We want our own six-axis arc welding robot arm, about 1,000 a year. The buyers are fabrication shops that run their cells themselves and pay for every repair. Any one motor must be changeable without taking the arm off its bed, and a crash shouldn't cost them a casting. It works indoors, two shifts a day, in spatter and dust.

It carries 8 kg at the tool and reaches 1,801 mm from the swivel axis to the wrist centre. Torches bolt to an ISO 9409-1-40-4-M6 face. Our 12 kg wire feeder rides on the arm near the elbow, on four M8 screws, 206 x 80 mm. The swivel needs at least 300 degrees, and the first three axes at least 175 degrees a second, because moves between seams earn nothing. Repeatability should be ±0.1 mm. The front half metre has to pass between beams 180 mm apart. The cabinet we buy gives three-phase 200 V and drives 5 kW of motors in all. The bed is welded steel with 430 mm square free for the footing; cables and their connectors may overhang at the back. An arm that goes away for overhaul must come back to the same spot. With its footing it has to stay under 270 kg for our lifting gear.

Aim for a factory cost near $12,000 without the cabinet. We're a machine builder with good milling and turning, and we buy our castings. We have no tooth grinder, and only two fitters work on an arm at a time, so plan for both.

**Design reasoning**

**What loads the arm**

1. **Load cases.** Stretched level, the tool face is 1.78 m from the shoulder axis, so the 8 kg alone asks 8 x 9.81 x 1.78 = 140 N m there. With feeder and links I estimate 636 N m. The other cases are a swivel start at full stretch, a drive pushing on its end stop at peak torque, and an overrun at full speed.

**Where the drives sit**

2. **A plain serial arm.** The links are 160 mm forward to the shoulder, 750 mm of upper arm, 140 mm of elbow offset and 880 mm of forearm: 160 + 750 + √(140² + 880²) = 1,801 mm. A parallel link could keep the elbow drive on the turret. That drive weighs 9.8 kg, or 72 N m at the shoulder, under a tenth of what J2 gives. A parallelogram folds flat within 180° of travel, and this elbow turns 265°, so the link loses.

3. **Hollow reducers only where cables need them.** At the swivel a cable loop outside would have to follow 340°. Instead the harness rises through a 57 mm bore, and the motor stands beside it on an 85:26 gear pair. J4 is hollow too. At shoulder and elbow, hollow units would each need another offset stage. The cost aim decides: solid reducers with the motor in line, and two conduits outside.

4. **The torch hose stays outside.** The forearm drive's bore is 21 mm, enough for the wrist leads. A bore for a hose would need a larger reducer, and the owner would have to thread every new hose through it.

**Torque, axis by axis**

5. **Motors and ratios.** Joint torque is motor torque x ratio x 0.85 (0.75 for the wrist), capped by the reducer.

| Axis | Motor | Ratio | Rated / peak, N m |
|---|---|---|---|
| J1 | 1.6 kW | 120 | 521 / 1,562 |
| J2 | 2 kW | 120 | 775 / 2,336 |
| J3 | 1 kW | 125 | 340 / 1,009 |
| J4 | 200 W | 82 | 39 / 117 |
| J5 | 100 W | 80 | 19 / 56 |
| J6 | 100 W | 50 | 7 / 23 |

   J2 holds the estimated 636 of 775. At J3 the payload takes 81 N m and the feeder, taken at its mounting face, at most 23, which leaves 236 for the links; forearm and wrist take 13 x 9.81 x 0.89 = 114, and the elbow, within 0.3 m, less. Stretched inertia about J1 is roughly 100 kg m², so its peak reaches 195°/s in about 0.2 s. J4's crossed rollers see (8 x 0.78 + 13 x 0.65) x 9.81 = 144 N m at rest, with all of forearm and wrist taken at the bend axis, and are rated for 580.

**A front end under 180 mm**

6. **The J6 motor rides in the wrist.** A second belt and a bevel pair would keep it in the fork, but would add play. In the wrist its 0.6 kg sits 60 mm from the bend axis and costs J5 0.35 N m. The J5 motor lies across the fork's root and drives through a 9 mm toothed belt. The fork is 120 mm wide, and a 20 mm cover on each side makes 160.

7. **Leads across the bend.** J5 turns 280°. Two flat leads lie like clock springs in chambers round the pivot, three turns each. J5 takes them from 875° to 1,155° of wrap; they would be slack against the sleeve at 837° and tight on the drum at 1,224°.

**Crashes that cost a small part**

8. **Stops that bend.** The swivel's stop is a 25 x 20 mm S355 bar in a slot in the base. The drive's peak gives 1,562 / 0.197 = 7.9 kN, which acts 46 mm above the slot: 219 MPa of the 345 that S355 bears at this thickness. An overrun bends the bar, and one M6 screw releases it. The elbow has two pressed steel pins with a puller thread in the head.

**Materials and processes at 1,000 a year**

9. **Iron below, aluminium beyond.** Base and turret are sand-cast ductile iron, since their weight doesn't load J2. The upper arm is sand-cast A356. A 4 mm steel wall weighs 31 kg/m², its 7 mm wall 19. Both reducer seats open to the same side and are milled in one set-up, which keeps the two axes parallel.

10. **Smaller housings** (elbow, J4 case, forearm, fork, wrist, connector box) are gravity die cast in A356. The dies ask for draft and for cores that rest in openings, most of which the part needs anyway. Flat covers are laser cut. The motor cap is moulded in flame-retardant polycarbonate, and the two identical fork covers are pressure die cast.

11. **Gears without a tooth grinder.** Reducers are bought complete. Our four gears are 42CrMo4, bought quenched and tempered, with the teeth hobbed last, so no heat treatment distorts them. I estimate 540 MPa on the flanks, of 670 allowed.

**Cables**

12. **Slack at the shoulder.** The conduits are 450 and 435 mm long between turret fitting and lower clamp. I estimate the longest straight distances at 397 and 375 mm. The wrist leads are gripped in the elbow and in the fork's neck, and twist over the half metre between. Every protective conductor has its own way on a 12-way earth bar.

**Order of assembly, for two fitters**

- Build the swivel reducer with its gear, bolt it into the turret, then lower both onto the base.
- Add sleeve, floor plate, J1 motor and turret covers.
- Bolt both reducers into the upper arm, hoist it on, add the J2 motor.
- Build the J4 drive on the bench, slide it into the elbow from the front, hang the elbow, add the J3 motor.
- Build fork and wrist on the bench. Bolt on the forearm tube, then the fork; these twelve screws take an angled key.
- Lay the harness, then close covers, connector box and panel.
- One fitter stacks base, swivel and upper arm while the other builds the J4 drive, fork and wrist; they hang these together.

**Service**

- The brakes sit in the motors, so the arm is propped first. J1 lifts off the turret, J2 comes off the shoulder's side, J3 is under the cap and J5 under the belt cover. J6 comes out forward after its reducer. J4 is the slow one, as the forearm comes off first.
- A gauge pin or key resets each axis's zero.

**Check against the brief**

- Payload 8 kg: met on rated torque, if the load's centre is within 200 mm of the bend axis (15.7 of J5's 19 N m; the rest would hold 2.4 kg of wrist out at the tool face) and 89 mm of the twist axis (7 / 78.5). J2's figure rests on estimated masses.
- Reach 1,801 mm: met.
- Tool face and feeder screws: met, four M6 on a 40 mm circle round a 25 mm recess, and four M8 at 206 x 80 mm.
- Swivel 300°: met, 340°.
- 175°/s: designed for 195, 197 and 205. J3 then turns its motor at 4,270 rpm; to be tested.
- ±0.1 mm: to be tested. The J1 gears' play alone is 0.1 / 85 / 36.75 x 1,801 = 0.06 mm at full reach.
- 180 mm gap: met, 160 mm, with the fork's cheeks parallel to the beams. Rolled by about 30°, the covers' corners need about 181 mm, so J4 can't turn freely between them.
- 200 V, 5 kW: met, 5.0 kW.
- Footing 430 mm: met, 384 mm; the connector box overhangs at the back.
- Back to the same spot: two dowels; their play allows 0.04 / 410 x 1,801 = 0.18 mm at full reach, unless the base is turned against them the same way each time. Resetting J2's zero adds 0.14 mm for each 0.01 mm of play at its gauge pin (1,641 / 118), so the pins' fit is to be worked out. To be tested.
- Under 270 kg: met at the design mass of 215 kg plus a 23 kg plate.
- Motor changes on the bed: met.
- Two shifts a day in spatter and dust: not met yet, and to be tested once changed. The gear rooms are sealed, and the turret's front wall is cast without a window, which would let spatter in at the leads. In the open dish these still need spatter-proof sleeves and wider clips, as the present ones are full. Dust also gets in under the foot and down the cable sleeve, so a slit rubber sheet must shut the neck to the connector box, where the battery board lies bare. How long reducers, belt and moving leads last at this duty isn't shown and has to be worked out.
- Crash without a lost casting: not met yet, and each new stop must first be run into on trial. J2 runs against urethane pads with no part that gives way, and J5 has no stop: just past its limits the wrist's casting meets the fork's. J4 has none either, so an overrun there twists the wrist's leads. J2 needs steel stops that bend before a casting breaks, to be worked out for its peak and its overrun, and J5 a replaceable stop that acts before the castings meet. Both cost some travel, as J2's stops need room to bend before the arm meets the turret. J4 needs a trailing stop, since a fixed one would cut into its 360°.
- $12,000: not costed. Solid reducers at J2 and J3, one motor type for J5 and J6, and laser-cut covers serve it. A priced parts list must settle it before release.

Weak spots, of which I accept only the last:

- The rims of the upper arm's windows see an estimated 56 MPa, where the cast alloy bears about 60 reversing. The first arm gets strain gauges. The rims must be thickened before that, since 60 / 56 leaves only 7% and a crack could drop the arm; by how much is to be worked out, and J2 carries the added weight.
- With the arm far back, the conduits bend tighter than three diameters. They are therefore a highly flexible grade, and the owner inspects them at every service. If the bend is under the maker's limit for moving conduit, the bows must be lengthened.
- The wrist clears the fork's root by only about 1.6 mm at its upper limit, until J5's stop takes some of that travel.
- If the tool jams, J3's peak can put 1,009 / 1.03 x 0.78 = 764 N m on J4's bearing, more than its 580. J1's peak can put still more on it sideways when the tool is close in. The torch therefore needs a mount that breaks away first, at a force still to be set.
- The turret's dish and the cable sleeve are open, so the arm is for indoor use only.

The model below doesn't have the thicker rims, the new stops, the breakaway mount, the lead sleeves, their wider clips or the neck's rubber sheet yet. I hold back its release until it has them all.

design.py (build123d, millimetres) builds the pieces and their assembly, and ends with product, the parts list, where each made piece names the folder of its shop programs. Its other words: bodies: what moves as one, the first standing still; joins: how the copies of a body hold; joints: a tree, each at 0 in the pose drawn; couples: gears, screws, belts and cables; cables: drawn only; order: each copy with the way it comes from, and how far; show: about six seconds of the product at work; stands: false if it is held, hung or bolted down; mounted: what a wall, door or bench holds; carries: the load of its use; yearly: how many are made in a year; spec: the ratings, loads, sizes and flows of such a product; drives: what moves each axis; tools: tool points with their payload; unit: two parts of one bought reducer or screw. Part 1 of 4:

FILE: design.py
"""Six-axis arc welding arm: 8 kg payload, 1801 mm reach.

Every link has its own frame: X along the link, Z along its pitch axis toward the conduit side.
Castings are drawn as poured, with their stock, and then machined feature by feature.
"""
import math
from bisect import bisect
from functools import cache
from itertools import accumulate
from typing import NamedTuple

from build123d import *


# ---------------------------------------------------------------- axes
SHOULDER_OUT, SHOULDER_UP = 160, 450
ARM_LENGTH, ELBOW_OFFSET, FOREARM_LENGTH = 750, 140, 880
WRIST_OFFSET, FLANGE_OUT = 45, 135
ARM_BACK, FOREARM_UP, WRIST_DOWN = 34, 35, 90

SHOULDER = Plane.XZ.shift_origin((SHOULDER_OUT, 0, SHOULDER_UP))
WORLD = Location()
ARM = SHOULDER.location * Rot(0, 0, 90 + ARM_BACK)
ELBOW = ARM * Pos(ARM_LENGTH, 0, 0) * Rot(0, 0, FOREARM_UP - 90 - ARM_BACK)
FORE = ELBOW * Pos(0, ELBOW_OFFSET, 0)
WRIST = FORE * Pos(FOREARM_LENGTH, 0, 0) * Rot(0, 0, -WRIST_DOWN)

# ---------------------------------------------------------------- shop standards
DRAFT, STOCK, LEAD_IN, CUTTER_R = 1.5, 2.5, 0.5, 10
PITCH = {3: 0.5, 4: 0.7, 5: 0.8, 6: 1, 8: 1.25, 10: 1.5, 12: 1.75, 16: 2, 20: 1.5}  # M20 is the conduit fittings' fine thread
TAP_DRILL = {3: 2.5, 4: 3.3, 5: 4.2, 6: 5, 8: 6.8, 10: 8.5, 12: 10.2, 16: 14, 20: 18.5}
CLEARANCE = {3: 3.4, 4: 4.5, 5: 5.5, 6: 6.6, 8: 9, 10: 11, 12: 13.5, 16: 18}
COUNTERBORE = {3: 6.5, 4: 8, 5: 10, 6: 11, 8: 15, 10: 18, 12: 20, 16: 34}
HEAD = {3: 5.5, 4: 7, 5: 8.5, 6: 10, 8: 13, 10: 16, 12: 18, 16: 24}
HEX_KEY = {3: 2.5, 4: 3, 5: 4, 6: 5, 8: 6, 10: 8, 12: 10, 16: 14}
KEY_HIGH = {3: 1.2, 4: 1.5, 5: 2, 6: 2.5}  # DIN 6885 keys: height over the shaft, by width
DRILL_POINT, JIG_POINT = 140, 118
WASHER = {5: (10, 0.6), 10: (20, 2)}  # outside and thickness: DIN 6798 A under the earth screws, ISO 7089


class Seat(NamedTuple):
    """A round machined face or recess: its floor (z toward the tool), its diameter, how far the cut reaches up, and the height and size of its chamfered mouth."""
    floor: Plane
    d: float
    high: float
    mouth: float = 0
    lead: float = LEAD_IN


class Flat(NamedTuple):
    """A milled flat, w by h with the cutter's corners."""
    floor: Plane
    w: float
    h: float
    high: float = 2 * STOCK


class Screws(NamedTuple):
    """A set of socket screws: the joint face (z toward the heads), their places on it, the length that they grip, the depth of their counterbores, and the thickness of their washers."""
    face: Plane
    at: list
    d: int
    length: int
    grip: float
    sunk: float = 0
    washer: float = 0

    @property
    def thread(self):
        return self.length - self.grip - self.washer + 2 * PITCH[self.d]

    @property
    def drilled(self):
        return self.thread + 2 * PITCH[self.d]

    @property
    def counterbore(self):
        return WASHER[self.d][0] + 1 if self.washer else COUNTERBORE[self.d]


class Holes(NamedTuple):
    """Drilled or reamed holes down from a face."""
    face: Plane
    at: list
    d: float
    depth: float


class Notch(NamedTuple):
    """A milled slot: it runs out along the face's x from its round end at the origin."""
    face: Plane
    run: float
    depth: float
    wide: float


class Motor(NamedTuple):
    """AC servo with brake and absolute encoder; z = 0 on its flange, shaft toward +z."""
    frame: float
    length: float
    flange: float
    pilot: float
    pcd: float
    screw: int
    shaft: float
    shaft_out: float
    key: int
    brake: float
    encoder: float


class Cycloid(NamedTuple):
    """Cycloidal reducer with its main bearings; z = 0 on the carrier's face."""
    carrier: float
    length: float
    case: float
    case_z: tuple
    flange: float
    flange_z: tuple
    input_bore: float


class Gear(NamedTuple):
    module: float
    teeth: int
    width: float
    backlash: float  # by which each tooth is thinned

    @property
    def pitch_r(self):
        return self.module * self.teeth / 2

    @property
    def tip_r(self):
        return self.pitch_r + self.module


def polar(r, angle, centre=(0, 0)):
    return centre[0] + r * math.cos(math.radians(angle)), centre[1] + r * math.sin(math.radians(angle))


def ring(pcd, count, start=0):
    return [polar(pcd / 2, start + 360 * k / count) for k in range(count)]


def corners(w, h, centre=(0, 0)):
    return [(centre[0] + i * w / 2, centre[1] + j * h / 2) for i, j in ((1, 1), (-1, 1), (-1, -1), (1, -1))]


def level(z, x=0, y=0, turn=0):
    """The plane square to Z at that height."""
    return Plane((x, y, z), (*polar(1, turn), 0), (0, 0, 1))


def station(x, y=0, z=0):
    """The plane square to X; its own x lies along Y."""
    return Plane((x, y, z), (0, 1, 0), (1, 0, 0))


def sloped(x, y, angle):
    """The plane through (x, y) that contains Z and looks along angle; its own y lies along Z."""
    return Plane((x, y, 0), (*polar(1, angle + 90), 0), (*polar(1, angle), 0))


def shifted(plane, x, y, z=0):
    return Plane(plane.from_local_coords((x, y, z)), plane.x_dir, plane.z_dir)


def facing(plane, r, angle, z):
    """The plane that looks outward from the z axis of the given one, at that radius, angle and height."""
    return Plane(plane.from_local_coords((*polar(r, angle), z)), plane.z_dir, plane.from_local_coords((*polar(1, angle), 0)) - plane.origin)


def ring_seat(seat, d):
    """A recess in that seat's floor for an O-ring, which keeps the grease from the screw holes."""
    return Seat(seat.floor.offset(-RING_RECESS), d, RING_RECESS + 0.5)


def seal_ramp(d, end):
    """The cone on a seal's track, from the track to the tip at that height, as two points of a profile."""
    rise = (d - SEAL_ENTRY[d]) / 2
    return [(d / 2, end - rise / math.tan(math.radians(SEAL_RAMP))), (d / 2 - rise, end)]


# ---------------------------------------------------------------- bought drives
J1_MOTOR = Motor(100, 176, 10, 95, 115, 8, 19, 35, 6, 40, 42)
J2_MOTOR = Motor(130, 172, 12, 110, 145, 8, 22, 45, 6, 34, 50)
J3_MOTOR = Motor(80, 160, 8, 70, 90, 5, 16, 35, 5, 36, 30)
J4_MOTOR = Motor(60, 116, 7, 50, 70, 4, 11, 28, 4, 32, 24)
WRIST_MOTOR = Motor(40, 100, 5, 30, 46, 4, 8, 16, 3, 26, 20)
MOTOR_SPIGOT = 3
# The cycloidal reducers have their catalogue's outer sizes to the millimetre; their screws are drawn on even rings
J1_REDUCER = Cycloid(170, 72, 199, (8, 66), 250, (36, 54), 72)
J2_REDUCER = Cycloid(164, 80, 182, (6, 74), 222, (13, 29), 36)
J3_REDUCER = Cycloid(112, 66, 130, (4, 62), 159, (10, 24), 27)
J1_GEAR, J1_PINION = Gear(2, 85, 14, 0.05), Gear(2, 26, 16, 0.05)
J4_GEAR, J4_PINION = Gear(1, 77, 10, 0.04), Gear(1, 47, 10, 0.04)  # this pinion passes the pilot of its motor
RATIO = {"J1": 36.75, "J2": 120, "J3": 125, "J4": 50, "J5": 80, "J6": 50}  # J2 and J3 with the motor on the carrier
FIT = 0.04  # play on the diameter of a pilot
BEARING_GRIP, BEARING_SLIDE, BEARING_FLOAT = 0.01, 0.02, 0.5  # the inner ring is pressed on; the outer ring slides, and has room to settle along the axis
O_RING, RING_RECESS, RING_LEAD_IN = 2.5, 2, 1.5  # every O-ring is squeezed by a fifth
SEAL_RAMP, SEAL_ENTRY = 15, {25: 22.4, 34: 30.6, 65: 61}  # DIN 3760: the cone that leads a shaft into its lip seal, and where it starts, by shaft
GREASE_PLUG, DRAIN_PLUG = (8, 1, 8), (12, 1.5, 10)  # DIN 906 taper plugs: thread, pitch, length
CLIP_T, CLIP_W, LEAD_CLIP, BUNDLE_CLIP = 2, 12, 16, 28  # DIN 3016 cable clips: thickness, width and the two bores
CONDUIT_D, FITTING_D, FITTING_H, FITTING_THREAD, FITTING_BORE, LOCKNUT = 21.2, 28, 20, (20, 11), 15.5, (24, 5)  # highly flexible corrugated conduit NW 17 and its locking fittings, M20 x 1.5
DOWEL_PLAY = 0.02  # a dowel is pressed into one piece and slides into the other
ZERO_PIN, ZERO_SLOT = 6, 4  # at each axis's zero a gauge pin passes two reamed holes, or a gauge key lies in two slots

# ---------------------------------------------------------------- base
PLATE, PLATE_T, FOOT, FOOT_CORNER = 384, 20, 366, 14
FOOT_Z, FOOT_PAD, ANCHOR_SQUARE, ANCHOR_SEAT, SPACER_H = (30, 46), 77, 320, 44, 14
DRUM_R, DRUM_TOP, IRON_WALL = 178, 221, 13
DECK_Z, J1_SEAT_Z = (124, 150), 146
NECK, NECK_TOP, NECK_END = [(-95, 150), (-210, 105)], 203, -210
NECK_WINDOW, NECK_WINDOW_Z = (136, 110), 120
BOX_Z, BOX_END, BOX_KNEE, BOX_HALF, BOX_SLOPE, BOX_WALL = (42, 207), -372, 82, 155, 60, 6
BOX_RUN = (BOX_Z[1] - BOX_KNEE) / math.sin(math.radians(BOX_SLOPE))
PANEL = Plane(((p := polar(BOX_RUN / 2, BOX_SLOPE, (BOX_END, BOX_KNEE)))[0], 0, p[1]), (0, -1, 0), (-math.sin(math.radians(BOX_SLOPE)), 0, math.cos(math.radians(BOX_SLOPE))))
PANEL_SIZE, PANEL_T, PANEL_OPENING = (292, 134), 4, (262, 100)
ENCODER_PORT, POWER_PORT, ENCODER_HOLE, POWER_HOLE = (110, 4), (-54, 22), 25.5, (86, 36)
BOARD_SIZE, BOARD_AT, BOARD_OFF, BOARD_T = (76, 56), (48, -14), 8, 1.6
BATTERY_PLUG, CELL_AT, HOLDER_PEGS = (28, -4), (-26, 13), [(2.75, 6), (49.25, -6)]
EARTH_BAR, EARTH_BAR_AT, EARTH_WAYS, EARTH_WAY_D, EARTH_WAY_STEP = (116, 12, 8), (-64, -32), 12, 5.2, 8  # inside the panel, a way for each protective conductor
SLEEVE_D, SLEEVE_BORE, SLEEVE_FLANGE, SLEEVE_TOP = 65, 57, (100, 6), 276
BUFFER_D, BUFFER_H = 26, 30
# The swivel's stop is a steel bar with a pad on each side. It bears the drive's peak (8 kN; it yields from 13). An overrun at full speed and reach (580 J)
# bends it by 24 degrees at 29 kN, which base and turret bear, and it is then changed
J1_STOP_R, J1_STOP_Z, J1_LUG, J1_LUG_Z, J1_PAD = 197, 226, 26, 222, (25, 6, 6, 8)  # the pad: across, high, thread, stud
J1_BAR, J1_BAR_Z, J1_BAR_PLAY, J1_BAR_ROOM, J1_BAR_BLOCK = (25, 20), (140, 180, 239), 0.4, 60, 88  # its section; its foot, the top of its slot and its head; the width that it bends in, and that of the block round it
J1_ZERO_AT, ZERO_PLATE, ZERO_PLATE_AT = polar(168, -19), (52, 14, 2), (173, 0, 205)
J1_DRAIN_ANGLE, J1_DRAIN_Z, J1_DRAIN_R = 100, 135, 37  # from under the reducer out through a rib on the deck

FOOT_FACE = Flat(-level(PLATE_T), FOOT + 30, FOOT + 30)
DECK_FACE = Seat(-level(DECK_Z[0]), 184, 5)
J1_SEAT = Seat(level(J1_SEAT_Z), J1_REDUCER.carrier + FIT, 10, DECK_Z[1] - J1_SEAT_Z)
SLEEVE_SEAT = Seat(-level(J1_SEAT_Z + 1), SLEEVE_D + FIT, 26, J1_SEAT_Z + 1 - DECK_Z[0] - RING_RECESS)
J1_RING_SEAT, SLEEVE_RING_SEAT = ring_seat(J1_SEAT, 84), ring_seat(DECK_FACE, 72)
NECK_FACE = Flat(-station(NECK_END, 0, 116), 240, 200, 8)
J1_BAR_FLOOR = J1_BAR[0] / 2 - J1_STOP_R
J1_BAR_SEATS = [Flat(-station(J1_BAR_FLOOR, 0, (low + high) / 2), wide, high - low, J1_BAR[0] + 2)
                for wide, low, high in ((J1_BAR_ROOM, J1_BAR_Z[1], NECK_TOP + CUTTER_R + 2), (J1_BAR[1] + J1_BAR_PLAY, J1_BAR_Z[0] - CUTTER_R - 2, J1_BAR_Z[1] + CUTTER_R + 2))]
J1_BAR_SCREW = Screws(-station(J1_BAR_FLOOR, 0, J1_BAR_Z[0] + 10), [(0, 0)], 6, 35, J1_BAR[0])  # reached through the connector box
ANCHORS = Screws(level(PLATE_T), corners(ANCHOR_SQUARE, ANCHOR_SQUARE), 16, 55, ANCHOR_SEAT + SPACER_H - PLATE_T)  # four M16 on a 320 square
ANCHOR_HOLES = ANCHORS._replace(grip=ANCHOR_SEAT - PLATE_T, sunk=4)
J1_CARRIER_SCREWS = Screws(-level(J1_SEAT_Z), ring(130, 9), 12, 40, J1_SEAT_Z - DECK_Z[0])
SLEEVE_SCREWS = Screws(DECK_FACE.floor, ring(84, 4, 45), 5, 16, SLEEVE_FLANGE[1])
EARTH_SCREW = Screws(DECK_FACE.floor, [(-68, 0)], 5, 10, 1, washer=WASHER[5][1])
BUNDLE_CLIP_SCREW = Screws(-level(82, -114), [(0, BUNDLE_CLIP / 2 + 8)], 5, 10, CLIP_T)  # on a post under the deck
BOX_SCREWS = Screws(-station(NECK_END, 0, 142), corners(170, 56), 6, 20, 10)
PANEL_SCREWS = Screws(PANEL, [(x, y) for x in (-130, 0, 130) for y in (-58, 58)], 5, 12, PANEL_T)
PANEL_FACE = Flat(PANEL, 2 * BOX_HALF + 30, BOX_RUN + 30)
BOX_FACE = Flat(station(NECK_END, 0, sum(BOX_Z) / 2), 2 * BOX_HALF + 30, 200)
BOX_EYE = Screws(level(BOX_Z[1]), [(-250, -62)], 8, 13, 0)
J1_PAD_STUDS = [Screws(Plane((-J1_STOP_R, way * J1_BAR[1] / 2, J1_STOP_Z), (1, 0, 0), (0, way, 0)), [(0, 0)], *J1_PAD[2:], 0) for way in (-1, 1)]
FOOT_DOWELS = Holes(level(PLATE_T), [(120, -166), (-120, 166)], 10, 13)  # blind in plate and foot, which shut the dowels in
FOOT_DOWEL_HOLE = Holes(-level(PLATE_T, *FOOT_DOWELS.at[0]), [(0, 0)], FOOT_DOWELS.d + DOWEL_PLAY, FOOT_DOWELS.depth)
FOOT_SLOT_RUN, FOOT_SLOT_ANGLE = 3, math.degrees(math.atan2(*FOOT_DOWELS.at[1][::-1]))  # the second dowel only clocks the base: its slot lies along the line of the two
FOOT_SLOT = Notch(-level(PLATE_T, *polar(-FOOT_SLOT_RUN / 2, FOOT_SLOT_ANGLE, FOOT_DOWELS.at[1]), FOOT_SLOT_ANGLE), FOOT_SLOT_RUN, FOOT_DOWELS.depth, FOOT_DOWEL_HOLE.d)
BASE_ZERO = Holes(level(DRUM_TOP), [J1_ZERO_AT], ZERO_PIN, 12)
ZERO_PLATE_FACE = Flat(station(ZERO_PLATE_AT[0], 0, ZERO_PLATE_AT[2] + 11), 84, 40)
ZERO_PLATE_SCREWS = Screws(station(*ZERO_PLATE_AT), [(-18, 0), (18, 0)], 4, 8, ZERO_PLATE[2])
J1_DRAIN = Holes(facing(Plane.XY, DRUM_R - 1.5, J1_DRAIN_ANGLE, J1_DRAIN_Z), [(0, 0)], DRAIN_PLUG[0] - DRAIN_PLUG[1], DRUM_R - 3 - J1_DRAIN_R)
J1_DRAIN_PORT = Holes(J1_RING_SEAT.floor, [polar(J1_DRAIN_R, J1_DRAIN_ANGLE)], 4, J1_SEAT_Z - RING_RECESS - J1_DRAIN_Z)
BOARD_SCREWS = Screws(-shifted(PANEL, *BOARD_AT, -BOARD_OFF), corners(BOARD_SIZE[0] - 9, BOARD_SIZE[1] - 9), 3, 8, BOARD_T)
EARTH_BAR_SCREWS = Screws(-shifted(PANEL, *EARTH_BAR_AT), [(way * (EARTH_BAR[0] / 2 - 5), 0) for way in (-1, 1)], 4, 12, EARTH_BAR[2])
POWER_SCREWS = Screws(PANEL, corners(103, 32, POWER_PORT), 4, 8, 4)  # housing size 16B
ENCODER_SCREWS = Screws(PANEL, corners(24.6, 24.6, ENCODER_PORT), 3, 6, 2)  # MIL-DTL-26482 shell size 16

# ---------------------------------------------------------------- turret
DISC_R, DISC_Z, SKIRT_R, TUB_WALL, TUB_TOP, TUB_SIDE, TUB_LEAN = 181, (224, 246), 130, 9, 312, 340, 25
J1_FLANGE_Z, GEAR_ROOF, TURRET_DECK = J1_SEAT_Z + J1_REDUCER.flange_z[1], 251, 268
J1_GEAR_Z, J1_MOTOR_ANGLE = 234, 105
J1_MOTOR_AT = polar(J1_GEAR.pitch_r + J1_PINION.pitch_r, J1_MOTOR_ANGLE)
J1_MOTOR_FACE = level(TURRET_DECK, *J1_MOTOR_AT, J1_MOTOR_ANGLE)
GEAR_BEARING, SLEEVE_SEAL = (80, 100, 10), (SLEEVE_D, 80, 8)  # 61816 and a lip seal
BRACKET_Y, BRACKET_R, BRACKET_REAR, BRACKET_WEB = (-44, 15), 120, (-62, 455), 14
DUCT_X, DUCT_Y, DUCT_BOTTOM = (-120, 102), -180, 243
DUCT_ROOF = [(-110, TUB_TOP), (40, 336), (66, 336), (98, TUB_TOP)]
DUCT_WINDOW, DUCT_COVER_T = corners(160, 36, (-4, 282)), 2  # for a hand at the conduit fittings' nuts
J2_PAD, J2_PAD_AT, J2_PAD_SLOPE = (40, 15, 8, 10), (116, -96, 274), 29  # the forward stop: a pad on a cast wedge, square to the arm's flank
RIM_BOSS_ANGLE, RIM_BOSS_R, J2_ZERO_R, J2_VENT_R, J2_VENT_Z, CROWN = 15, 126, 118, 34, 4, (-6, 148)  # the boss on the bracket's rim carries the zero hole and the grease outlet
J2_SEAT_Z, J2_MOTOR_Z, J2_SEAL = 18, -12, (34, 52, 8)
COVER_T, COVER_EDGE, SEAL_BOSS_Z = 3, -128, 273
J2_BUFFER_AT, TURRET_FITTINGS = (-20, -126), [(47, -157), (78, -157)]  # the conduits rise outside the arm's sweep
TURRET_EYE_AT, EYE_POST_TOP = polar(164, 133), 356
SIDE_PAD_R, SIDE_PAD_HALF, SIDE_PAD_ANGLE, SIDE_PAD_Z = 198, 30, 62, 262

SKIRT_FACE = Seat(-level(J1_FLANGE_Z), 2 * SKIRT_R + 10, 2 * STOCK)
J1_CASE_SEAT = Seat(-level(J1_SEAT_Z + J1_REDUCER.length + 3), J1_REDUCER.case + FIT, 26, J1_SEAT_Z + J1_REDUCER.length + 3 - J1_FLANGE_Z, RING_LEAD_IN)
GEAR_ROOM = Seat(-level(GEAR_ROOF), 182, 32)
GEAR_BEARING_SEAT = Seat(-level(GEAR_ROOF + GEAR_BEARING[2] + BEARING_FLOAT), GEAR_BEARING[1] + BEARING_SLIDE, 12, GEAR_BEARING[2] + BEARING_FLOAT)
SLEEVE_SEAL_SEAT = Seat(-level(SEAL_BOSS_Z - 3), SLEEVE_SEAL[1], 10, 9 - BEARING_FLOAT)
SLEEVE_WAY = Seat(-level(SEAL_BOSS_Z + 1), SLEEVE_D + 3, 5)
J1_MOTOR_FLAT = Flat(J1_MOTOR_FACE, J1_MOTOR.frame + 4, J1_MOTOR.frame + 4)
J1_MOTOR_SEAT = Seat(J1_MOTOR_FACE.offset(-5), J1_MOTOR.pilot + FIT, 6, 5)
PINION_ROOM = Seat(J1_MOTOR_FACE.offset(J1_GEAR_Z - 3 - TURRET_DECK), 62, 34)
EYE_SEAT = Seat(level(EYE_POST_TOP, *TURRET_EYE_AT), 34, 2 * STOCK)
J2_RIM = Seat(SHOULDER.offset(J2_SEAT_Z + 3), J2_REDUCER.flange + 4, 26)
J2_SEAT = Seat(SHOULDER.offset(J2_SEAT_Z), J2_REDUCER.carrier + FIT, 7, 3)
J2_RING_SEAT = ring_seat(J2_SEAT, 90)
J2_SEAL_SEAT = Seat(J2_RING_SEAT.floor.offset(-J2_SEAL[2]), J2_SEAL[1], 9, J2_SEAL[2])
J2_MOTOR_FLAT = Seat(-SHOULDER.offset(J2_MOTOR_Z), 178, 6)
J2_MOTOR_SEAT = Seat(-SHOULDER.offset(J2_MOTOR_Z + 6), J2_MOTOR.pilot + FIT, 7, 6)
J1_CASE_SCREWS = Screws(-level(J1_FLANGE_Z), ring(228, 12), 10, 35, J1_REDUCER.flange_z[1] - J1_REDUCER.flange_z[0])
J1_MOTOR_SCREWS = Screws(J1_MOTOR_FACE, ring(J1_MOTOR.pcd, 4, 45), J1_MOTOR.screw, 20, J1_MOTOR.flange)
J1_GEAR_SCREWS = Screws(level(J1_GEAR_Z), ring(102, 6), 6, 16, 7, J1_GEAR.width - 7)
J2_CARRIER_SCREWS = Screws(-SHOULDER.offset(J2_SEAT_Z), ring(136, 12), 10, 35, 19, J2_SEAT_Z - J2_MOTOR_Z - 19)
J2_MOTOR_SCREWS = Screws(J2_MOTOR_FLAT.floor, ring(J2_MOTOR.pcd, 4, 45), J2_MOTOR.screw, 25, J2_MOTOR.flange)
TURRET_COVER_SCREWS = Screws(level(TUB_TOP), [polar(168, a) for a in (148, 176, 204)] + [(-105, -164), (-10, -164), (87, -128), (87, -60)], 5, 12, COVER_T)
J2_BUFFER_SCREW = Screws(level(TUB_TOP), [J2_BUFFER_AT], 8, 25, COVER_T + 8)
TURRET_EYE = Screws(level(EYE_POST_TOP), [TURRET_EYE_AT], 12, 20, 0)
CROWN_EYE = TURRET_EYE._replace(face=level(SHOULDER_UP + CROWN[1]), at=[(SHOULDER_OUT + CROWN[0], -17)])  # takes a second eye for lifting: with the first and the sling hole it surrounds the centre of mass
DUCT_COVER_SCREWS = Screws(Plane.XZ.offset(-DUCT_Y), [(-106, 294), (50, 325), (88, 304), (60, 256), (-106, 256)], 5, 10, DUCT_COVER_T)
DUCT_COVER_TAPS = DUCT_COVER_SCREWS._replace(length=12)
J2_PAD_STUD = Screws(Plane(J2_PAD_AT, z_dir=((p := polar(1, J2_PAD_SLOPE))[0], -math.tan(math.radians(1)), p[1])), [(0, 0)], *J2_PAD[2:], 0)  # square to the wedge and its draft
TURRET_EARTH_SEAT = Seat(level(TURRET_DECK + 2, 52, -72), 24, 2 * STOCK)  # a spot-faced boss
TURRET_EARTH_SCREW = EARTH_SCREW._replace(face=TURRET_EARTH_SEAT.floor, at=[(0, 0)])
TURRET_ZEROS = [Holes(-level(DISC_Z[0]), [(J1_ZERO_AT[0], -J1_ZERO_AT[1])], ZERO_PIN, DISC_Z[1] - DISC_Z[0] + 1), Holes(SHOULDER.offset(1 - BRACKET_Y[0]), [polar(J2_ZERO_R, RIM_BOSS_ANGLE)], ZERO_PIN, 12)]
J2_VENT = Holes(facing(SHOULDER, RIM_BOSS_R, RIM_BOSS_ANGLE, J2_VENT_Z), [(0, 0)], GREASE_PLUG[0] - GREASE_PLUG[1], RIM_BOSS_R - J2_VENT_R + 2)
J2_VENT_PORT = Holes(J2_RING_SEAT.floor, [polar(J2_VENT_R, RIM_BOSS_ANGLE)], 6, J2_SEAT_Z - RING_RECESS - J2_VENT_Z)
LEAD_CLIP_SCREWS = Screws(Plane((0, BRACKET_Y[1], 0), (0, 0, 1), (0, 1, 0)), [(357, -52), (352, 78)], 5, 10, CLIP_T)  # behind the bracket
J1_GREASE = Screws(level(TURRET_DECK), [polar(82, a) for a in (190, 262)], GREASE_PLUG[0], GREASE_PLUG[2], 0)  # the inlet and the air vent; the drain is in the base

# ---------------------------------------------------------------- upper arm
ARM_PARTING, ARM_WALL, ARM_FULLNESS, LOWER_HUB_R, UPPER_HUB_R = 100, 7, (6, 4), 100, 72
ARM_ROWS = [(x, y0, y1, z0, z1, ARM_FULLNESS, ARM_PARTING) for x, y0, y1, z0, z1 in [
    (-100, -100, 100, 60, 120), (20, -98, 100, 60, 134), (120, -80, 100, 66, 148), (200, -60, 102, 80, 155), (300, -45, 104, 85, 156), (400, -35, 102, 85, 156),
    (500, -31, 97, 85, 156), (580, -33, 90, 85, 157), (660, -50, 81, 87, 160), (735, -71, 73, 90, 158), (822, -72, 72, 90, 148)]]
ARM_FAR_WALL = 9  # the wall with the three openings
ARM_ROOM_ROWS = [(*row, ARM_FULLNESS, ARM_PARTING) for row in [  # the room narrows toward the hubs: thick rims frame its windows in the scoops and take the stops
    (114, -54, 80, 73, 140), (200, -44, 83, 83, 149), *((x, y0, y1, z0 + ARM_FAR_WALL - ARM_WALL, z1) for x, y0, y1, z0, z1, *_ in ARM_ROWS[4:7]),
    (600, -22, 76, 88, 153), (664, -25, 68, 87, 152)]]
LOWER_SCOOP = [(-130, -76, 76, 110, 200, 3, 164), (20, -78, 80, 110, 200, 3, 164), (110, -62, 82, 112, 200, 3.5, 164), (186, -46, 82, 114, 200, 4, 164)]
UPPER_SCOOP = [(618, -22, 68, 130, 200, 3.5, 168), (690, -46, 62, 136, 200, 3, 168), (760, -58, 58, 138, 200, 3, 168), (850, -58, 58, 138, 200, 3, 168)]
LOWER_RIM_R, UPPER_RIM_R = 112, 83
J2_FLANGE_Z, J3_SEAT_Z = J2_SEAT_Z + J2_REDUCER.flange_z[1], 60
J3_FLANGE_Z = J3_SEAT_Z + J3_REDUCER.flange_z[1]
ARM_OPENINGS, ARM_OPENING_D = [(320, 30), (450, 34), (580, 29)], 46
ARM_LUG_ANGLES, ARM_LUG_R, ARM_EARS = (RIM_BOSS_ANGLE - 90 - ARM_BACK, 136), 124, [(196, -55), (600, -30), (600, 84)]
J3_ZERO_R, J3_ZERO_ANGLE, J3_LUG = 96, -50, (104, 26)  # a lug on the elbow's barrel and one on the arm's rim: the angle is the elbow's
J3_ARM_ANGLE = J3_ZERO_ANGLE + FOREARM_UP - 90 - ARM_BACK
COVER_Z, ARM_COVER_T, COVER_BENDS, COVER_FLARE, COVER_BEND_R = 190, 5, (256, 640), (6, 12), 7
COVER_OUTLINE = [(206, 74), (219, -20), (390, -22), (590, -16), (698, -7), (700, 83), (590, 88), (390, 88)]
COVER_LIP_R = 3  # on the inner edge of the lower end, where the conduits' bows lean
CLAMP_SIZE, CLAMP_SCREW_SPAN, CONDUIT_GAP, CLAMP_AT = (16, 76, 25), 60, 21.6, [(-22, 28), (30, 37)]

LOWER_FACE = Seat(-level(J2_FLANGE_Z), 2 * ARM_LUG_R + 12, 2 * STOCK)
J2_CASE_SEAT = Seat(-level(J2_SEAT_Z + J2_REDUCER.case_z[1] + 1), J2_REDUCER.case + FIT, 48, J2_SEAT_Z + J2_REDUCER.case_z[1] + 1 - J2_FLANGE_Z, RING_LEAD_IN)
UPPER_FACE = Seat(-level(J3_FLANGE_Z, ARM_LENGTH), 2 * J3_LUG[0] + 4, 2 * STOCK)
J3_CASE_SEAT = Seat(-level(J3_SEAT_Z + J3_REDUCER.case_z[1] + 1, ARM_LENGTH), J3_REDUCER.case + FIT, 42, J3_SEAT_Z + J3_REDUCER.case_z[1] + 1 - J3_FLANGE_Z, RING_LEAD_IN)
J2_CASE_SCREWS = Screws(LOWER_FACE.floor, ring(202, 16), 8, 30, J2_REDUCER.flange_z[1] - J2_REDUCER.flange_z[0])
J3_CASE_SCREWS = Screws(UPPER_FACE.floor, ring(145, 12), 6, 25, J3_REDUCER.flange_z[1] - J3_REDUCER.flange_z[0])
ARM_COVER_SCREWS = Screws(level(COVER_Z), [(276, 64), (280, -11), (412, 74), (412, -8), (554, 72), (554, -6)], 5, 16, ARM_COVER_T)
ARM_LUG_HOLES = [Screws(shifted(sloped(*polar(ARM_LUG_R, a), a), 0, 60), [(-13, 0), (13, 0)], 8, 7, 0) for a in ARM_LUG_ANGLES]
ARM_GREASE = [J1_GREASE._replace(face=level(z, x), at=ring(span, 2)) for x, z, span in ((0, 110, 80), (ARM_LENGTH, 138, 48))]  # two inlets for each reducer, of which the lower is used; the outlets lie on the motors' side
ARM_ZEROS = [Holes(LOWER_FACE.floor, [polar(J2_ZERO_R, -ARM_LUG_ANGLES[0])], ZERO_PIN, 29), Holes(UPPER_FACE.floor, [polar(J3_ZERO_R, -J3_ARM_ANGLE)], ZERO_PIN, 18)]

# ---------------------------------------------------------------- elbow
ELBOW_HALF, ELBOW_WALL, ELBOW_FRONT, ELBOW_REAR, BARREL_R, BARREL_Z = 72, 7, 216, -92, 87, (-78, 81)
ELBOW_OUTLINE = [(214, 0, 36), (214, 213, 16), (122, 213, 40), (ELBOW_REAR - STOCK, 141, 16), (ELBOW_REAR - STOCK, 26, 30), (0, -68, 30), (160, 0, 40)]
FEEDER_SLOPE, FEEDER_AT = 18.5, (36, 193)
FEEDER = sloped(*FEEDER_AT, 90 + FEEDER_SLOPE)
FEEDER_PADS, FEEDER_PAD = (-102, 104), (56, 120)
ELBOW_FITTINGS, FITTING_FACE_Z = [(184, 42), (184, 72)], 80
J3_BUFFERS = [(134, 42), (96, 85)]  # for the lower and the upper limit
# Each of the elbow's stops is a steel pin in a urethane buffer. It bears the drive's peak (11 kN; it gives way from 16). An overrun at full speed (99 J)
# bends it by 13 degrees at 23 kN, which its socket bears, and it is then drawn by the thread in its head and changed
J3_PIN_SEAT_Z, J3_PIN_SPIGOT, J3_PIN_COLLAR, J3_PIN_NECK, J3_PIN_GRIP, J3_PIN_BOSS = 79, (25, 27), (30, 2), (20, 27), 0.05, 42
STOP_FIELD, STOP_FIELD_Z = [(60, -4), (116, 12), (198, 22), (198, 100), (72, 113), (30, 50)], 78  # the wall is raised from the barrel to the conduit boss, and carries the stops
CHIN, CHIN_AT, CHIN_SLOPE = (80, 12, 116), (103, -24), 23  # the step on the underside
J3_VENT_ANGLE, J3_VENT_R, J3_VENT_Z = -90, 26, 52
J3_MOTOR_Z, J3_SEAL, HATCH, HATCH_Y, HATCH_T = 38, (25, 40, 7), (72, 84), 84, 2  # the hatch gives a hand's way to the harness
CAP_TOP, CAP_R, CAP_WALL = 56, (75, 63), 3
J4_OFFSET = J4_GEAR.pitch_r + J4_PINION.pitch_r
J4_FLANGE_R, J4_BODY_R, J4_SPAN, J4_CASE_X, J4_PLATE_T = (74, 58), (54, 42), 66, (185, 228), 8
J4_SEAT_X, J4_GEAR_X, J4_RING, J4_OUTPUT, J4_OUTPUT_X = 214, 189, 92, 116, 252
J4_RING_FLANGE, J4_RING_PCD, J4_BEARING = (142, 12), 132, (104, 118)  # a size 32 unit: its fixed ring, and its crossed rollers on a circle of 111
J4_SLEEVE, J4_SEAL, J4_PLATE_R = (25, 21, 172), (25, 35, 6), 49
HARNESS_OFF, HARNESS_T, HARNESS_HOLE = 30, 2, 22  # the wrist's leads are gripped here and in the fork's neck, and twist between the two
WRIST_LEADS = {"J5 power": (4, 4, 4.5), "J6 power": (4, -4, 4.5), "J5 encoder": (-4, 4, 4), "J6 encoder": (-4, -4, 4), "earth": (0, 0, 3)}  # place in the bundle and diameter
HARNESS_X = J4_CASE_X[0] - J4_PLATE_T - HARNESS_OFF - HARNESS_T

J3_RIM = Seat(level(J3_SEAT_Z + 3), J3_REDUCER.flange + 4, 22)
J3_SEAT = Seat(level(J3_SEAT_Z), J3_REDUCER.carrier + FIT, 7, 3)
J3_RING_SEAT = ring_seat(J3_SEAT, 68)
J3_SEAL_SEAT = Seat(J3_RING_SEAT.floor.offset(-J3_SEAL[2]), J3_SEAL[1], 8, J3_SEAL[2])
J3_MOTOR_FLAT = Seat(-level(J3_MOTOR_Z), 128, 2 * STOCK)
J3_MOTOR_SEAT = Seat(-level(J3_MOTOR_Z + 5), J3_MOTOR.pilot + FIT, 6, 5)
CAP_FACE = Seat(-level(BARREL_Z[0]), 2 * BARREL_R + 4, 2 * STOCK)
FRONT_FACE = Flat(station(ELBOW_FRONT, 107), 236, 180)
HATCH_FACE = Flat(-station(ELBOW_REAR, 85), 140, 170)
FEEDER_FACES = [Flat(shifted(FEEDER, u, 0), FEEDER_PAD[0] + 20, FEEDER_PAD[1] + 24) for u in FEEDER_PADS]
FITTING_STUDS = Screws(level(FITTING_FACE_Z), ELBOW_FITTINGS, *FITTING_THREAD, 0)
FITTING_WALL = 18
J3_CARRIER_SCREWS = Screws(-level(J3_SEAT_Z), ring(96, 8, 22.5), 10, 25, 9.5, J3_SEAT_Z - J3_MOTOR_Z - 9.5, WASHER[10][1])
J3_DOWEL_R, J3_SLOT_RUN = 48, 2  # the pilot centres the elbow; the dowel in the reducer's carrier only clocks it, in a radial slot
J3_DOWEL = Holes(-level(J3_SEAT_Z), [(-J3_DOWEL_R, 0)], 8, 9)
J3_SLOT = Notch(level(J3_SEAT_Z, -J3_DOWEL_R - J3_SLOT_RUN / 2), J3_SLOT_RUN, J3_DOWEL.depth, J3_DOWEL.d + DOWEL_PLAY)
J3_VENT = J2_VENT._replace(face=facing(Plane.XY, BARREL_R - 1, J3_VENT_ANGLE, J3_VENT_Z), depth=BARREL_R - J3_VENT_R)
J3_VENT_PORT = Holes(J3_RING_SEAT.floor, [polar(J3_VENT_R, J3_VENT_ANGLE)], 5, J3_SEAT_Z - RING_RECESS - J3_VENT_Z)
ELBOW_ZERO = Holes(level(BARREL_Z[1]), [polar(J3_ZERO_R, J3_ZERO_ANGLE)], ZERO_PIN, 12)
ELBOW_EARTH_SCREW = EARTH_SCREW._replace(face=J3_MOTOR_FLAT.floor, at=[(49, 0)])
J3_MOTOR_SCREWS = Screws(J3_MOTOR_FLAT.floor, ring(J3_MOTOR.pcd, 4, 45), J3_MOTOR.screw, 18, J3_MOTOR.flange)
CAP_SCREWS = Screws(CAP_FACE.floor, ring(161, 4, 45), 4, 12, CAP_WALL)
HATCH_SCREWS = Screws(-station(ELBOW_REAR, HATCH_Y), corners(76, 96), 4, 8, HATCH_T)
FEEDER_HOLES = Screws(FEEDER, [(u, v) for u in FEEDER_PADS for v in (-40, 40)], 8, 12, 0)  # four M8 for the wire feeder
J3_PIN_SEATS = [Seat(level(J3_PIN_SEAT_Z, *p), J3_PIN_COLLAR[0] + 10, 2 * STOCK) for p in J3_BUFFERS]
J3_PIN_HOLES = Holes(level(J3_PIN_SEAT_Z), J3_BUFFERS, J3_PIN_SPIGOT[0], J3_PIN_SPIGOT[1] + 2)
J4_DOWELS = [polar(J4_RING_PCD / 2, a) for a in (45, -45)]
J4_CASE_SCREWS = Screws(station(ELBOW_FRONT, ELBOW_OFFSET), [polar(51, a, (-J4_SPAN, 0)) for a in (100, -100, 180)], 6, 16, 5.5, 6.5)
J4_THROUGH_SCREWS = Screws(J4_CASE_SCREWS.face, ring(J4_RING_PCD, 12, -90)[:7], 5, 35, J4_CASE_X[1] - ELBOW_FRONT + J4_RING_FLANGE[1])  # through the reducer's ring and the case
J4_DOWEL_HOLES = Holes(J4_CASE_SCREWS.face, J4_DOWELS, 6, 10)

# ---------------------------------------------------------------- J4 case and forearm, in the forearm's frame
J4_MOTOR_FACE = station(J4_CASE_X[0] - J4_PLATE_T, -J4_OFFSET)
J4_CASE_FRONT = Flat(station(J4_CASE_X[1], -25), 228, 170)
J4_CASE_BACK = Flat(-station(J4_CASE_X[0], -27), 186, 132)
J4_SEAT = Seat(station(J4_SEAT_X), J4_RING + FIT, 16, J4_CASE_X[1] - J4_SEAT_X - RING_RECESS)
J4_RING_SEAT = ring_seat(Seat(station(J4_CASE_X[1]), *J4_RING_FLANGE), J4_RING + 7)
J4_GEAR_ROOM = Seat(-station(202), 87, 19)
J4_PINION_ROOM = Seat(-station(202, -J4_OFFSET), 54, 19)
J4_HUB_ROOM = Seat(-station(209, -J4_OFFSET), 30, 7.5)
J4_RING_SCREWS = Screws(station(J4_CASE_X[1]), ring(J4_RING_PCD, 12, -90)[7:], 5, 22, J4_RING_FLANGE[1])
J4_PLATE_DOWELS = Holes(-station(J4_CASE_X[0]), [(-45, 38), (-45, -38)], 4, 7)  # they set the gears' centres
J4_GREASE = J1_GREASE._replace(face=station(J4_CASE_X[1]), at=[(-80, -14), (-80, 14)])  # inlet and outlet, on the two sides of the mesh
J4_CASE_ZERO = Notch(station(J4_CASE_X[1], J4_FLANGE_R[0]), 3, 5, ZERO_SLOT)
J4_PLATE_SCREWS = Screws(-station(J4_CASE_X[0]), [polar(J4_PLATE_R, a) for a in (0, 118, -118)] + [polar(35, a, (-J4_SPAN, 0)) for a in (93, 180, -93)], 4, 18, J4_PLATE_T)  # with the harness screws, eight round both gear rooms
HARNESS_SCREWS = Screws(J4_PLATE_SCREWS.face, [polar(J4_PLATE_R, a) for a in (60, -60)], 4, 50, J4_PLATE_T + HARNESS_OFF + HARNESS_T)
J4_MOTOR_SCREWS = Screws(-J4_MOTOR_FACE, ring(J4_MOTOR.pcd, 4, 45), J4_MOTOR.screw, 14, J4_MOTOR.flange)
J4_GEAR_SCREWS = Screws(-station(J4_GEAR_X + 7), ring(36, 4), 3, 12, 7)
J4_SLEEVE_SCREWS = Screws(station(J4_OUTPUT_X), ring(58, 3), 3, 8, 3.5)

COLLAR_R, COLLAR_X, TUBE_R, TUBE_WALL, FLARE_END, RIB_HALF = 76, (230, 264), 47, 7, 400, 13
NECK_X, NECK_SQUARE, NECK_R, SPIGOT = (635, 648), 96, 13, (86, 4)
FOREARM_SCREWS = Screws(station(J4_OUTPUT_X), [polar(53, a + s) for a in (45, 135, 225, 315) for s in (-17, 17)], 5, 20, COLLAR_X[1] - J4_OUTPUT_X)
FORK_SCREWS = Screws(-station(NECK_X[1]), corners(76, 76), 6, 25, NECK_X[1] - NECK_X[0])
FORK_DOWEL = Holes(-station(NECK_X[1]), [(43.5, 21)], 4, 7)
NECK_DOWEL = Holes(station(NECK_X[1]), [(x, -y) for x, y in FORK_DOWEL.at], FORK_DOWEL.d + DOWEL_PLAY, 7)
COLLAR_ZERO = Notch(-station(COLLAR_X[0], COLLAR_R - 5), 6, 4, ZERO_SLOT)
SKIRT_ROOM = Seat(-station(246.5), J4_RING_FLANGE[0] + 3, 20)  # the collar's skirt covers the reducer's ring and its screws

FORK_HALF, FORK_GAP, FORK_BOSS, FORK_ROOT, FORK_R, EAR_R, FORK_START = 60, 42, 35, 778, 50, 54, 730
FORK_RELIEF = 29  # from here outward the root is bevelled, for the wrist's barrel at both ends of J5
BELT_SPAN, BELT_TEETH, BELT_PITCH, BELT_W = 145, 24, 5, 9  # HTD 410-5M-9

J5_MOTOR_X = FOREARM_LENGTH - BELT_SPAN
TUNNEL, J5_PLATE, PULLEY_Z, PULLEY_W, BELT_PLAY = (74, 48), (56, 68, 4), 64.5, 11.5, 1
J5_FLANGE, J5_BODY, J5_HUB, J5_SEAT_Z, J5_HUB_Z = 79, 63, 48, 52, 29
PIVOT_FLANGE, PIVOT_D, PIVOT_BORE, WRIST_BEARING = (58, 5), 38, 17, (25, 37, 7)  # 6805
OVAL_H, OVAL_STEP, OVAL_R, OVAL_WALL, OVAL_RIM = 20, 11, (32, 46), 2.5, 5
BEND = level(0, FOREARM_LENGTH)

FORK_FACES = [Flat(p, 280, 132) for p in (level(FORK_HALF, 808), -level(-FORK_HALF, 808))]
FORK_END = Flat(-station(NECK_X[1]), 122, 122)
SPIGOT_SEAT = Seat(-station(NECK_X[1] + SPIGOT[1] + 1), SPIGOT[0] + FIT, 6, SPIGOT[1] + 1)
EAR_RECESSES = [Seat(p, J5_FLANGE + 1, 9) for p in (BEND.offset(J5_SEAT_Z), -BEND.offset(-J5_SEAT_Z))]
J5_SEAT = Seat(BEND.offset(FORK_BOSS - 1), J5_BODY + FIT, 20, J5_SEAT_Z - FORK_BOSS + 1)
PIVOT_SEAT = Seat(-BEND.offset(1 - FORK_BOSS), PIVOT_D + FIT, 20, J5_SEAT_Z - FORK_BOSS + 1)
J5_CASE_SCREWS = Screws(BEND.offset(J5_SEAT_Z), ring(71, 6, 30), 4, 16, FORK_HALF - J5_SEAT_Z)
PIVOT_SCREWS = Screws(-BEND.offset(-J5_SEAT_Z), ring(49, 4, 45), 4, 14, PIVOT_FLANGE[1])
J5_PLATE_SCREWS = Screws(level(FORK_HALF, J5_MOTOR_X), corners(30, 57, (8, 0)), 4, 12, J5_PLATE[2])
J5_MOTOR_SCREWS = Screws(-level(FORK_HALF, J5_MOTOR_X), ring(WRIST_MOTOR.pcd, 2, 45), WRIST_MOTOR.screw, 10, WRIST_MOTOR.flange)
OVAL_PATTERN = corners(106, 90, (789, 0))
OVAL_SCREWS = [Screws(p, OVAL_PATTERN, 4, 12, OVAL_RIM) for p in (level(FORK_HALF), -level(-FORK_HALF))]
LEAD_PLATE_SCREWS = Screws(SPIGOT_SEAT.floor, [(-29, 0), (29, 0)], 4, 10, HARNESS_T)
J6_PLUG_D, J6_PLUG_LONG, J6_PLUG_X = {"J6 power": 12, "J6 encoder": 10}, 40, 794  # under the cable cover; they differ in size, poles and gender
PLUG_CLIP_SCREWS = Screws(OVAL_SCREWS[1].face, [(J6_PLUG_X, -22.5), (J6_PLUG_X, 22.5)], 5, 10, CLIP_T)
FORK_EARTH_SCREW = EARTH_SCREW._replace(face=OVAL_SCREWS[1].face, at=[(764, 31)])
J5_ZERO_R = 34.5
FORK_ZERO = Holes(EAR_RECESSES[1].floor, [(0, -J5_ZERO_R)], ZERO_PIN, J5_SEAT_Z - FORK_BOSS + 1)

# ---------------------------------------------------------------- wrist
WRIST_HALF, WRIST_HUB_R, WRIST_BARREL, WRIST_TOP, WRIST_RING_R, WRIST_RING_X = 33, 47, 58, -22, 40, (82, 106)
WRIST_POCKET, J6_PLATE_X, J6_FLANGE, J6_BODY, J6_HUB, J6_HUB_X = 46, 90, 73, 56, 31, 121
J6_PLATE_T, TOOL_D, TOOL_RECESS, TOOL_PCD = 8, 50, (25, 5), 40  # ISO 9409-1-40-4-M6
TWIST = station(0, WRIST_OFFSET)
WRIST_PAD = (22, 20, 32)  # on each side of the barrel, where it meets the hub
# The J6 leads cross J5 as two flat cables, each a clock spring in its own chamber between a drum on the pivot and a sleeve in the wrist.
# Each lies 225 long in 1080 degrees of wrap. J5 takes that from 875 to 1155; it would lie out in the sleeve at 837 and be tight on the drum at 1224
COIL_LEAD, COIL_TURNS, COIL_START, COIL_Z = (1.2, 7.2), 3, 120, {"J6 power": -5, "J6 encoder": 5}  # thickness and width; where it leaves the drum and reaches the sleeve; the chambers' middles
COIL_DRUM, COIL_COLLAR, COIL_CHAMBER, COIL_SHANK, COIL_SPIGOT = (PIVOT_BORE, 14), (32.8, 2), 8, 22, 10
COIL_SLEEVE, COIL_SLEEVE_Z, COIL_GRIP, COIL_SLIT = (36, 33.6), (WRIST_BEARING[2] + BEARING_FLOAT - WRIST_HALF, 16.5), 0.08, 8

WRIST_SIDES = [Seat(p, 2 * WRIST_HUB_R + 4, 2 * STOCK) for p in (level(WRIST_HALF), -level(-WRIST_HALF))]
J5_HUB_SEAT = Seat(level(J5_HUB_Z), J5_HUB + FIT, 5, WRIST_HALF - J5_HUB_Z)
WRIST_BEARING_SEAT = Seat(-level(WRIST_BEARING[2] + BEARING_FLOAT - WRIST_HALF), WRIST_BEARING[1] + BEARING_SLIDE, 9, WRIST_BEARING[2] + BEARING_FLOAT)
WRIST_PASSAGE = Seat(-level(22), COIL_SLEEVE[0], 56)
RING_FACE = Seat(TWIST.offset(WRIST_RING_X[1]), 2 * WRIST_RING_R + 4, 2 * STOCK)
J6_SEAT = Seat(TWIST.offset(J6_PLATE_X), J6_FLANGE + FIT, 17, WRIST_RING_X[1] - J6_PLATE_X)
WRIST_LID = (32, WRIST_BARREL + 1, WRIST_OFFSET + 11.5)  # across, along and the middle of the cap that closes the barrel's cored end
WRIST_TOP_FACE = Flat(-station(WRIST_TOP, WRIST_LID[2] + 3), WRIST_LID[0] + 9, WRIST_LID[1] + 17)
J5_HUB_SCREWS = Screws(-level(J5_HUB_Z), ring(27, 6), 5, 16, J5_HUB_Z - 22)
J6_CASE_SCREWS = Screws(TWIST.offset(J6_PLATE_X), ring(65, 6), 4, 22, WRIST_RING_X[1] - J6_PLATE_X)
J6_MOTOR_SCREWS = Screws(-TWIST.offset(J6_PLATE_X), ring(WRIST_MOTOR.pcd, 2, 45), WRIST_MOTOR.screw, 10, WRIST_MOTOR.flange)
WRIST_CAP_SCREWS = Screws(-station(WRIST_TOP, WRIST_LID[2]), [(-4, -25.5), (-4, 25.5)], 3, 8, COVER_T)
TOOL_SCREWS = Screws(TWIST.offset(J6_HUB_X), ring(16, 4, 45), 4, 12, 4.5, 4.5)  # sunk under the floor of the recess, inside its wall
HUB_DOWEL = Holes(TOOL_SCREWS.face, [(11.5, 0)], 4, 5)
WRIST_ZERO = Holes(WRIST_SIDES[1].floor, [polar(J5_ZERO_R, -90 - WRIST_DOWN)], ZERO_PIN, 8)
RING_ZERO = Notch(Plane(RING_FACE.floor.from_local_coords((0, WRIST_RING_R - 5)), (0, 0, 1), (1, 0, 0)), 6, 2, ZERO_SLOT)


# ================================================================ sculpted bodies
def section(x, y0, y1, z0, z1, n, mid, slope, side, spans=18):
    """The outline across X at x: y0 to y1 wide at height mid, z0 to z1 high. n: 2 an ellipse, 3 full, 6 nearly square; (above, below) if they differ. Both halves lean in from mid by slope, the draft."""
    y, half, edges = (y0 + y1) / 2, (y1 - y0) / 2, []
    for high, power in zip((z1 - mid, z0 - mid), n if isinstance(n, tuple) else (n, n)):
        if abs(high) < 1e-6:
            edges.append(Edge.make_line((x, y1, mid), (x, y0, mid)))
            continue
        lean = min(slope * abs(high), 0.6 * half)
        turns = [k * math.pi / 400 for k in range(401)]
        rise = [abs(math.sin(t)) ** (2 / power) if 0 < k < 400 else 0 for k, t in enumerate(turns)]
        fine = [Vector(x, y + (half - lean * r) * math.copysign(abs(math.cos(t)) ** (2 / power), math.cos(t)), mid + high * r) for t, r in zip(turns, rise)]
        run = [0, *accumulate((b - a).length for a, b in zip(fine, fine[1:]))]
        spots = [(bisect(run, s := run[-1] * k / spans) - 1, s) for k in range(1, spans)]
        points = [fine[0], *(fine[i] + (fine[i + 1] - fine[i]) * ((s - run[i]) / (run[i + 1] - run[i])) for i, s in spots), fine[-1]]
        ways = [Vector(0, -lean, way * high).normalized() * (run[-1] / spans) for way in (1, -1)]
        edges.append(Edge.make_spline(points, ways, parameters=list(range(spans + 1)), scale=False))
    return Wire([edges[side < 0], Edge.make_line((x, y0, mid), (x, y1, mid))] if side else edges)


def rounded(s, depth, how):
    """Rows that close the end s over depth: a "dome", a barrel about "y" or "z" (which narrows at its tip, for draft), or "flat" with an edge of that radius."""
    x, y0, y1, z0, z1, n, mid = s
    y, out = (y0 + y1) / 2, []
    for f in (0.12, 0.2, 0.3, 0.4, 0.5, 0.6, 0.7, 0.8, 0.87, 0.93, 0.97, 0.99, 1):
        fy, fz = {"dome": (f, f), "y": (1, f), "z": (f, 1 - (1 - f) ** 4 * 1.3), "flat": (1, 1)}[how]
        edge = abs(depth) * (1 - f) * (how == "flat")
        out.append((x + depth * (1 - math.sqrt(1 - f * f)), y + (y0 - y) * fy + edge, y + (y1 - y) * fy - edge, mid + (z0 - mid) * fz + edge, mid + (z1 - mid) * fz - edge, n, mid))
    return out


def even(rows):
    """Rows at even steps, on curves that pass through the given ones and never overshoot them: a loft through uneven sections bulges."""
    flat = [(*r[:5], *(r[5] if isinstance(r[5], tuple) else (r[5], r[5])), r[6]) for r in rows]
    steps = [math.hypot(b[0] - a[0], max(abs(v - u) for u, v in zip(a[1:5], b[1:5]))) for a, b in zip(flat, flat[1:])]
    rates = [[(v - u) / h for u, v in zip(a, b)] for a, b, h in zip(flat, flat[1:], steps)]
    slopes = [rates[0], *([2 * p * q / (p + q) if p * q > 0 else 0 for p, q in zip(a, b)] for a, b in zip(rates, rates[1:])), rates[-1]]
    out, count = [], min(max(round(sum(steps) / 15), 20), 40)
    for i in range(count):
        s, k = i * sum(steps) / (count - 1), 0
        while k < len(steps) - 1 and s > steps[k]:
            s, k = s - steps[k], k + 1
        t, h = s / steps[k], steps[k]
        r = [(1 + 2 * t) * (1 - t) ** 2 * a + t * (1 - t) ** 2 * h * p + t * t * (3 - 2 * t) * b + t * t * (t - 1) * h * q for a, b, p, q in zip(flat[k], flat[k + 1], slopes[k], slopes[k + 1])]
        out.append((*r[:5], (r[5], r[6]), r[7]))
    return out


def laid(rows, wall, start, end, past):
    rows = [(*r[:5], r[5] if len(r) > 5 else 2.5, r[6] if len(r) > 6 else (r[3] + r[4]) / 2) for r in rows]
    if wall:
        slope = lambda k, i: (rows[min(k + 1, len(rows) - 1)][i] - rows[max(k - 1, 0)][i]) / (rows[min(k + 1, len(rows) - 1)][0] - rows[max(k - 1, 0)][0])
        rows = [(r[0], *(r[i] + wall * math.hypot(1, slope(k, i)) * (1 if i % 2 else -1) for i in range(1, 5)), *r[5:]) for k, r in enumerate(rows)]
    for way, how in ((1, start), (-1, end)):
        first, rest = (rows[0], rows[1:]) if way > 0 else (rows[-1], rows[-2::-1])
        first = (first[0] + way * (wall if how else -past * bool(wall)), *first[1:])
        rows = ((rounded(first, way * max(how[0] - wall, 1), how[1]) if how else [first]) + rest)[::way]
    return even(rows)


def body(rows, wall=0.0, start=None, end=None, side=0, past=1.0, draft=1.5, at=Plane.XY):
    """A smooth solid along X through rows (x, y0, y1, z0, z1, n, mid); n and mid may be left off; mid = z0 (a flat bottom) is for solid bodies with square or dome ends only.
    start, end: (depth, "dome", "y", "z" or "flat") closes that end inside the first or last x, round or with an edge radius, and the next row lies further in than depth; None cuts it square and leaves it open.
    With wall: the room inside, which runs past an open end. side: 1 or -1 gives only what lies above or below mid; a room then reaches 1 past it, so that a half shell is the one less the other. at: where X, Y and Z lie."""
    rows = [(*r[:6], r[6] - side * bool(wall)) for r in laid(rows, wall, start, end, past)]
    near = [(rows[max(k - 1, 0)], rows[min(k + 1, len(rows) - 1)]) for k in range(len(rows))]
    steep = [min(math.hypot(1, max(abs(b[1] - a[1]), abs(b[2] - a[2])) / (b[0] - a[0])), 4) for a, b in near]
    return Solid.make_loft([at * section(*r, math.tan(math.radians(draft)) * s, side) for r, s in zip(rows, steep)])


# ================================================================ features
def outline(points, radius=0):
    """A polygon with rounded corners, as a face that looks along +Z; a point may bring its own radius."""
    face = Face(Wire.make_polygon([(*p[:2], 0) for p in points]))
    if radius:
        face = face.fillet_2d(radius, face.vertices())
    for x, y, r in (p for p in points if len(p) > 2):
        face = face.fillet_2d(r, [face.vertices().sort_by_distance((x, y, 0))[0]])
    return face if face.normal_at().Z > 0 else -face


def disc(r, at=(0, 0)):
    return Face(Wire.make_circle(r, level(0, *at)))


def hull(r0, r1, span):
    """Two circles and their tangents: r0 at the origin, r1 at span along +X."""
    a, far = math.degrees(math.acos((r0 - r1) / span)), (span, 0)
    p = [polar(r0, a), (-r0, 0), polar(r0, -a), polar(r1, -a, far), (span + r1, 0), polar(r1, a, far)]
    return Face(Wire([Edge.make_three_point_arc(*p[:3]), Edge.make_line(p[2], p[3]), Edge.make_three_point_arc(*p[3:]), Edge.make_line(p[5], p[0])]))


def prism(face, plane, high, draft=0.0, edge=0):
    """The face, laid on the plane, raised by high (sunk, if negative) with draft, its far edges rounded."""
    with BuildPart() as part:
        extrude(plane * face, abs(high), dir=plane.z_dir * math.copysign(1, high), taper=draft)
        if edge:
            fillet(part.faces().sort_by(Axis(plane.origin, plane.z_dir))[-1 if high > 0 else 0].edges(), edge)
    return part.part.solid()


def drawn(face, plane, up, down, edge=0, draft=DRAFT):
    """The face as a parting line, drawn both ways."""
    return prism(face, plane, up, draft, edge).fuse(prism(face, plane, -down, draft, edge))


def turned(profile, plane=Plane.XY):
    """A profile of (radius, height) revolved about the plane's z."""
    return Solid.revolve(Face(Wire.make_polygon([plane.from_local_coords((r, 0, z)) for r, z in profile])), 360, Axis(plane.origin, plane.z_dir))


def tube(outer, inner, z0, z1, plane=Plane.XY):
    return turned([(inner / 2, z0), (outer / 2, z0), (outer / 2, z1), (inner / 2, z1)], plane)


def boss(d, high, plane, draft=DRAFT):
    """A round boss, d across at its top, which lies on the plane."""
    return turned([(0, 0), (d / 2, 0), (d / 2 + high * math.tan(math.radians(draft)), -high), (0, -high)], plane)


def block(x, y, z):
    return Solid.make_box(x[1] - x[0], y[1] - y[0], z[1] - z[0], level(z[0], x[0], y[0]))


def remove(*shapes):
    add(list(shapes), mode=Mode.SUBTRACT)


def seat_cutter(s):
    r = s.d / 2
    mouth = [(r, s.mouth - s.lead), (r + s.lead, s.mouth), (r + s.lead, s.mouth + 0.1), (r, s.mouth + 0.1)] if s.mouth else []
    return turned([(0, 0), (r, 0), *mouth, (r, s.high), (0, s.high)], s.floor)
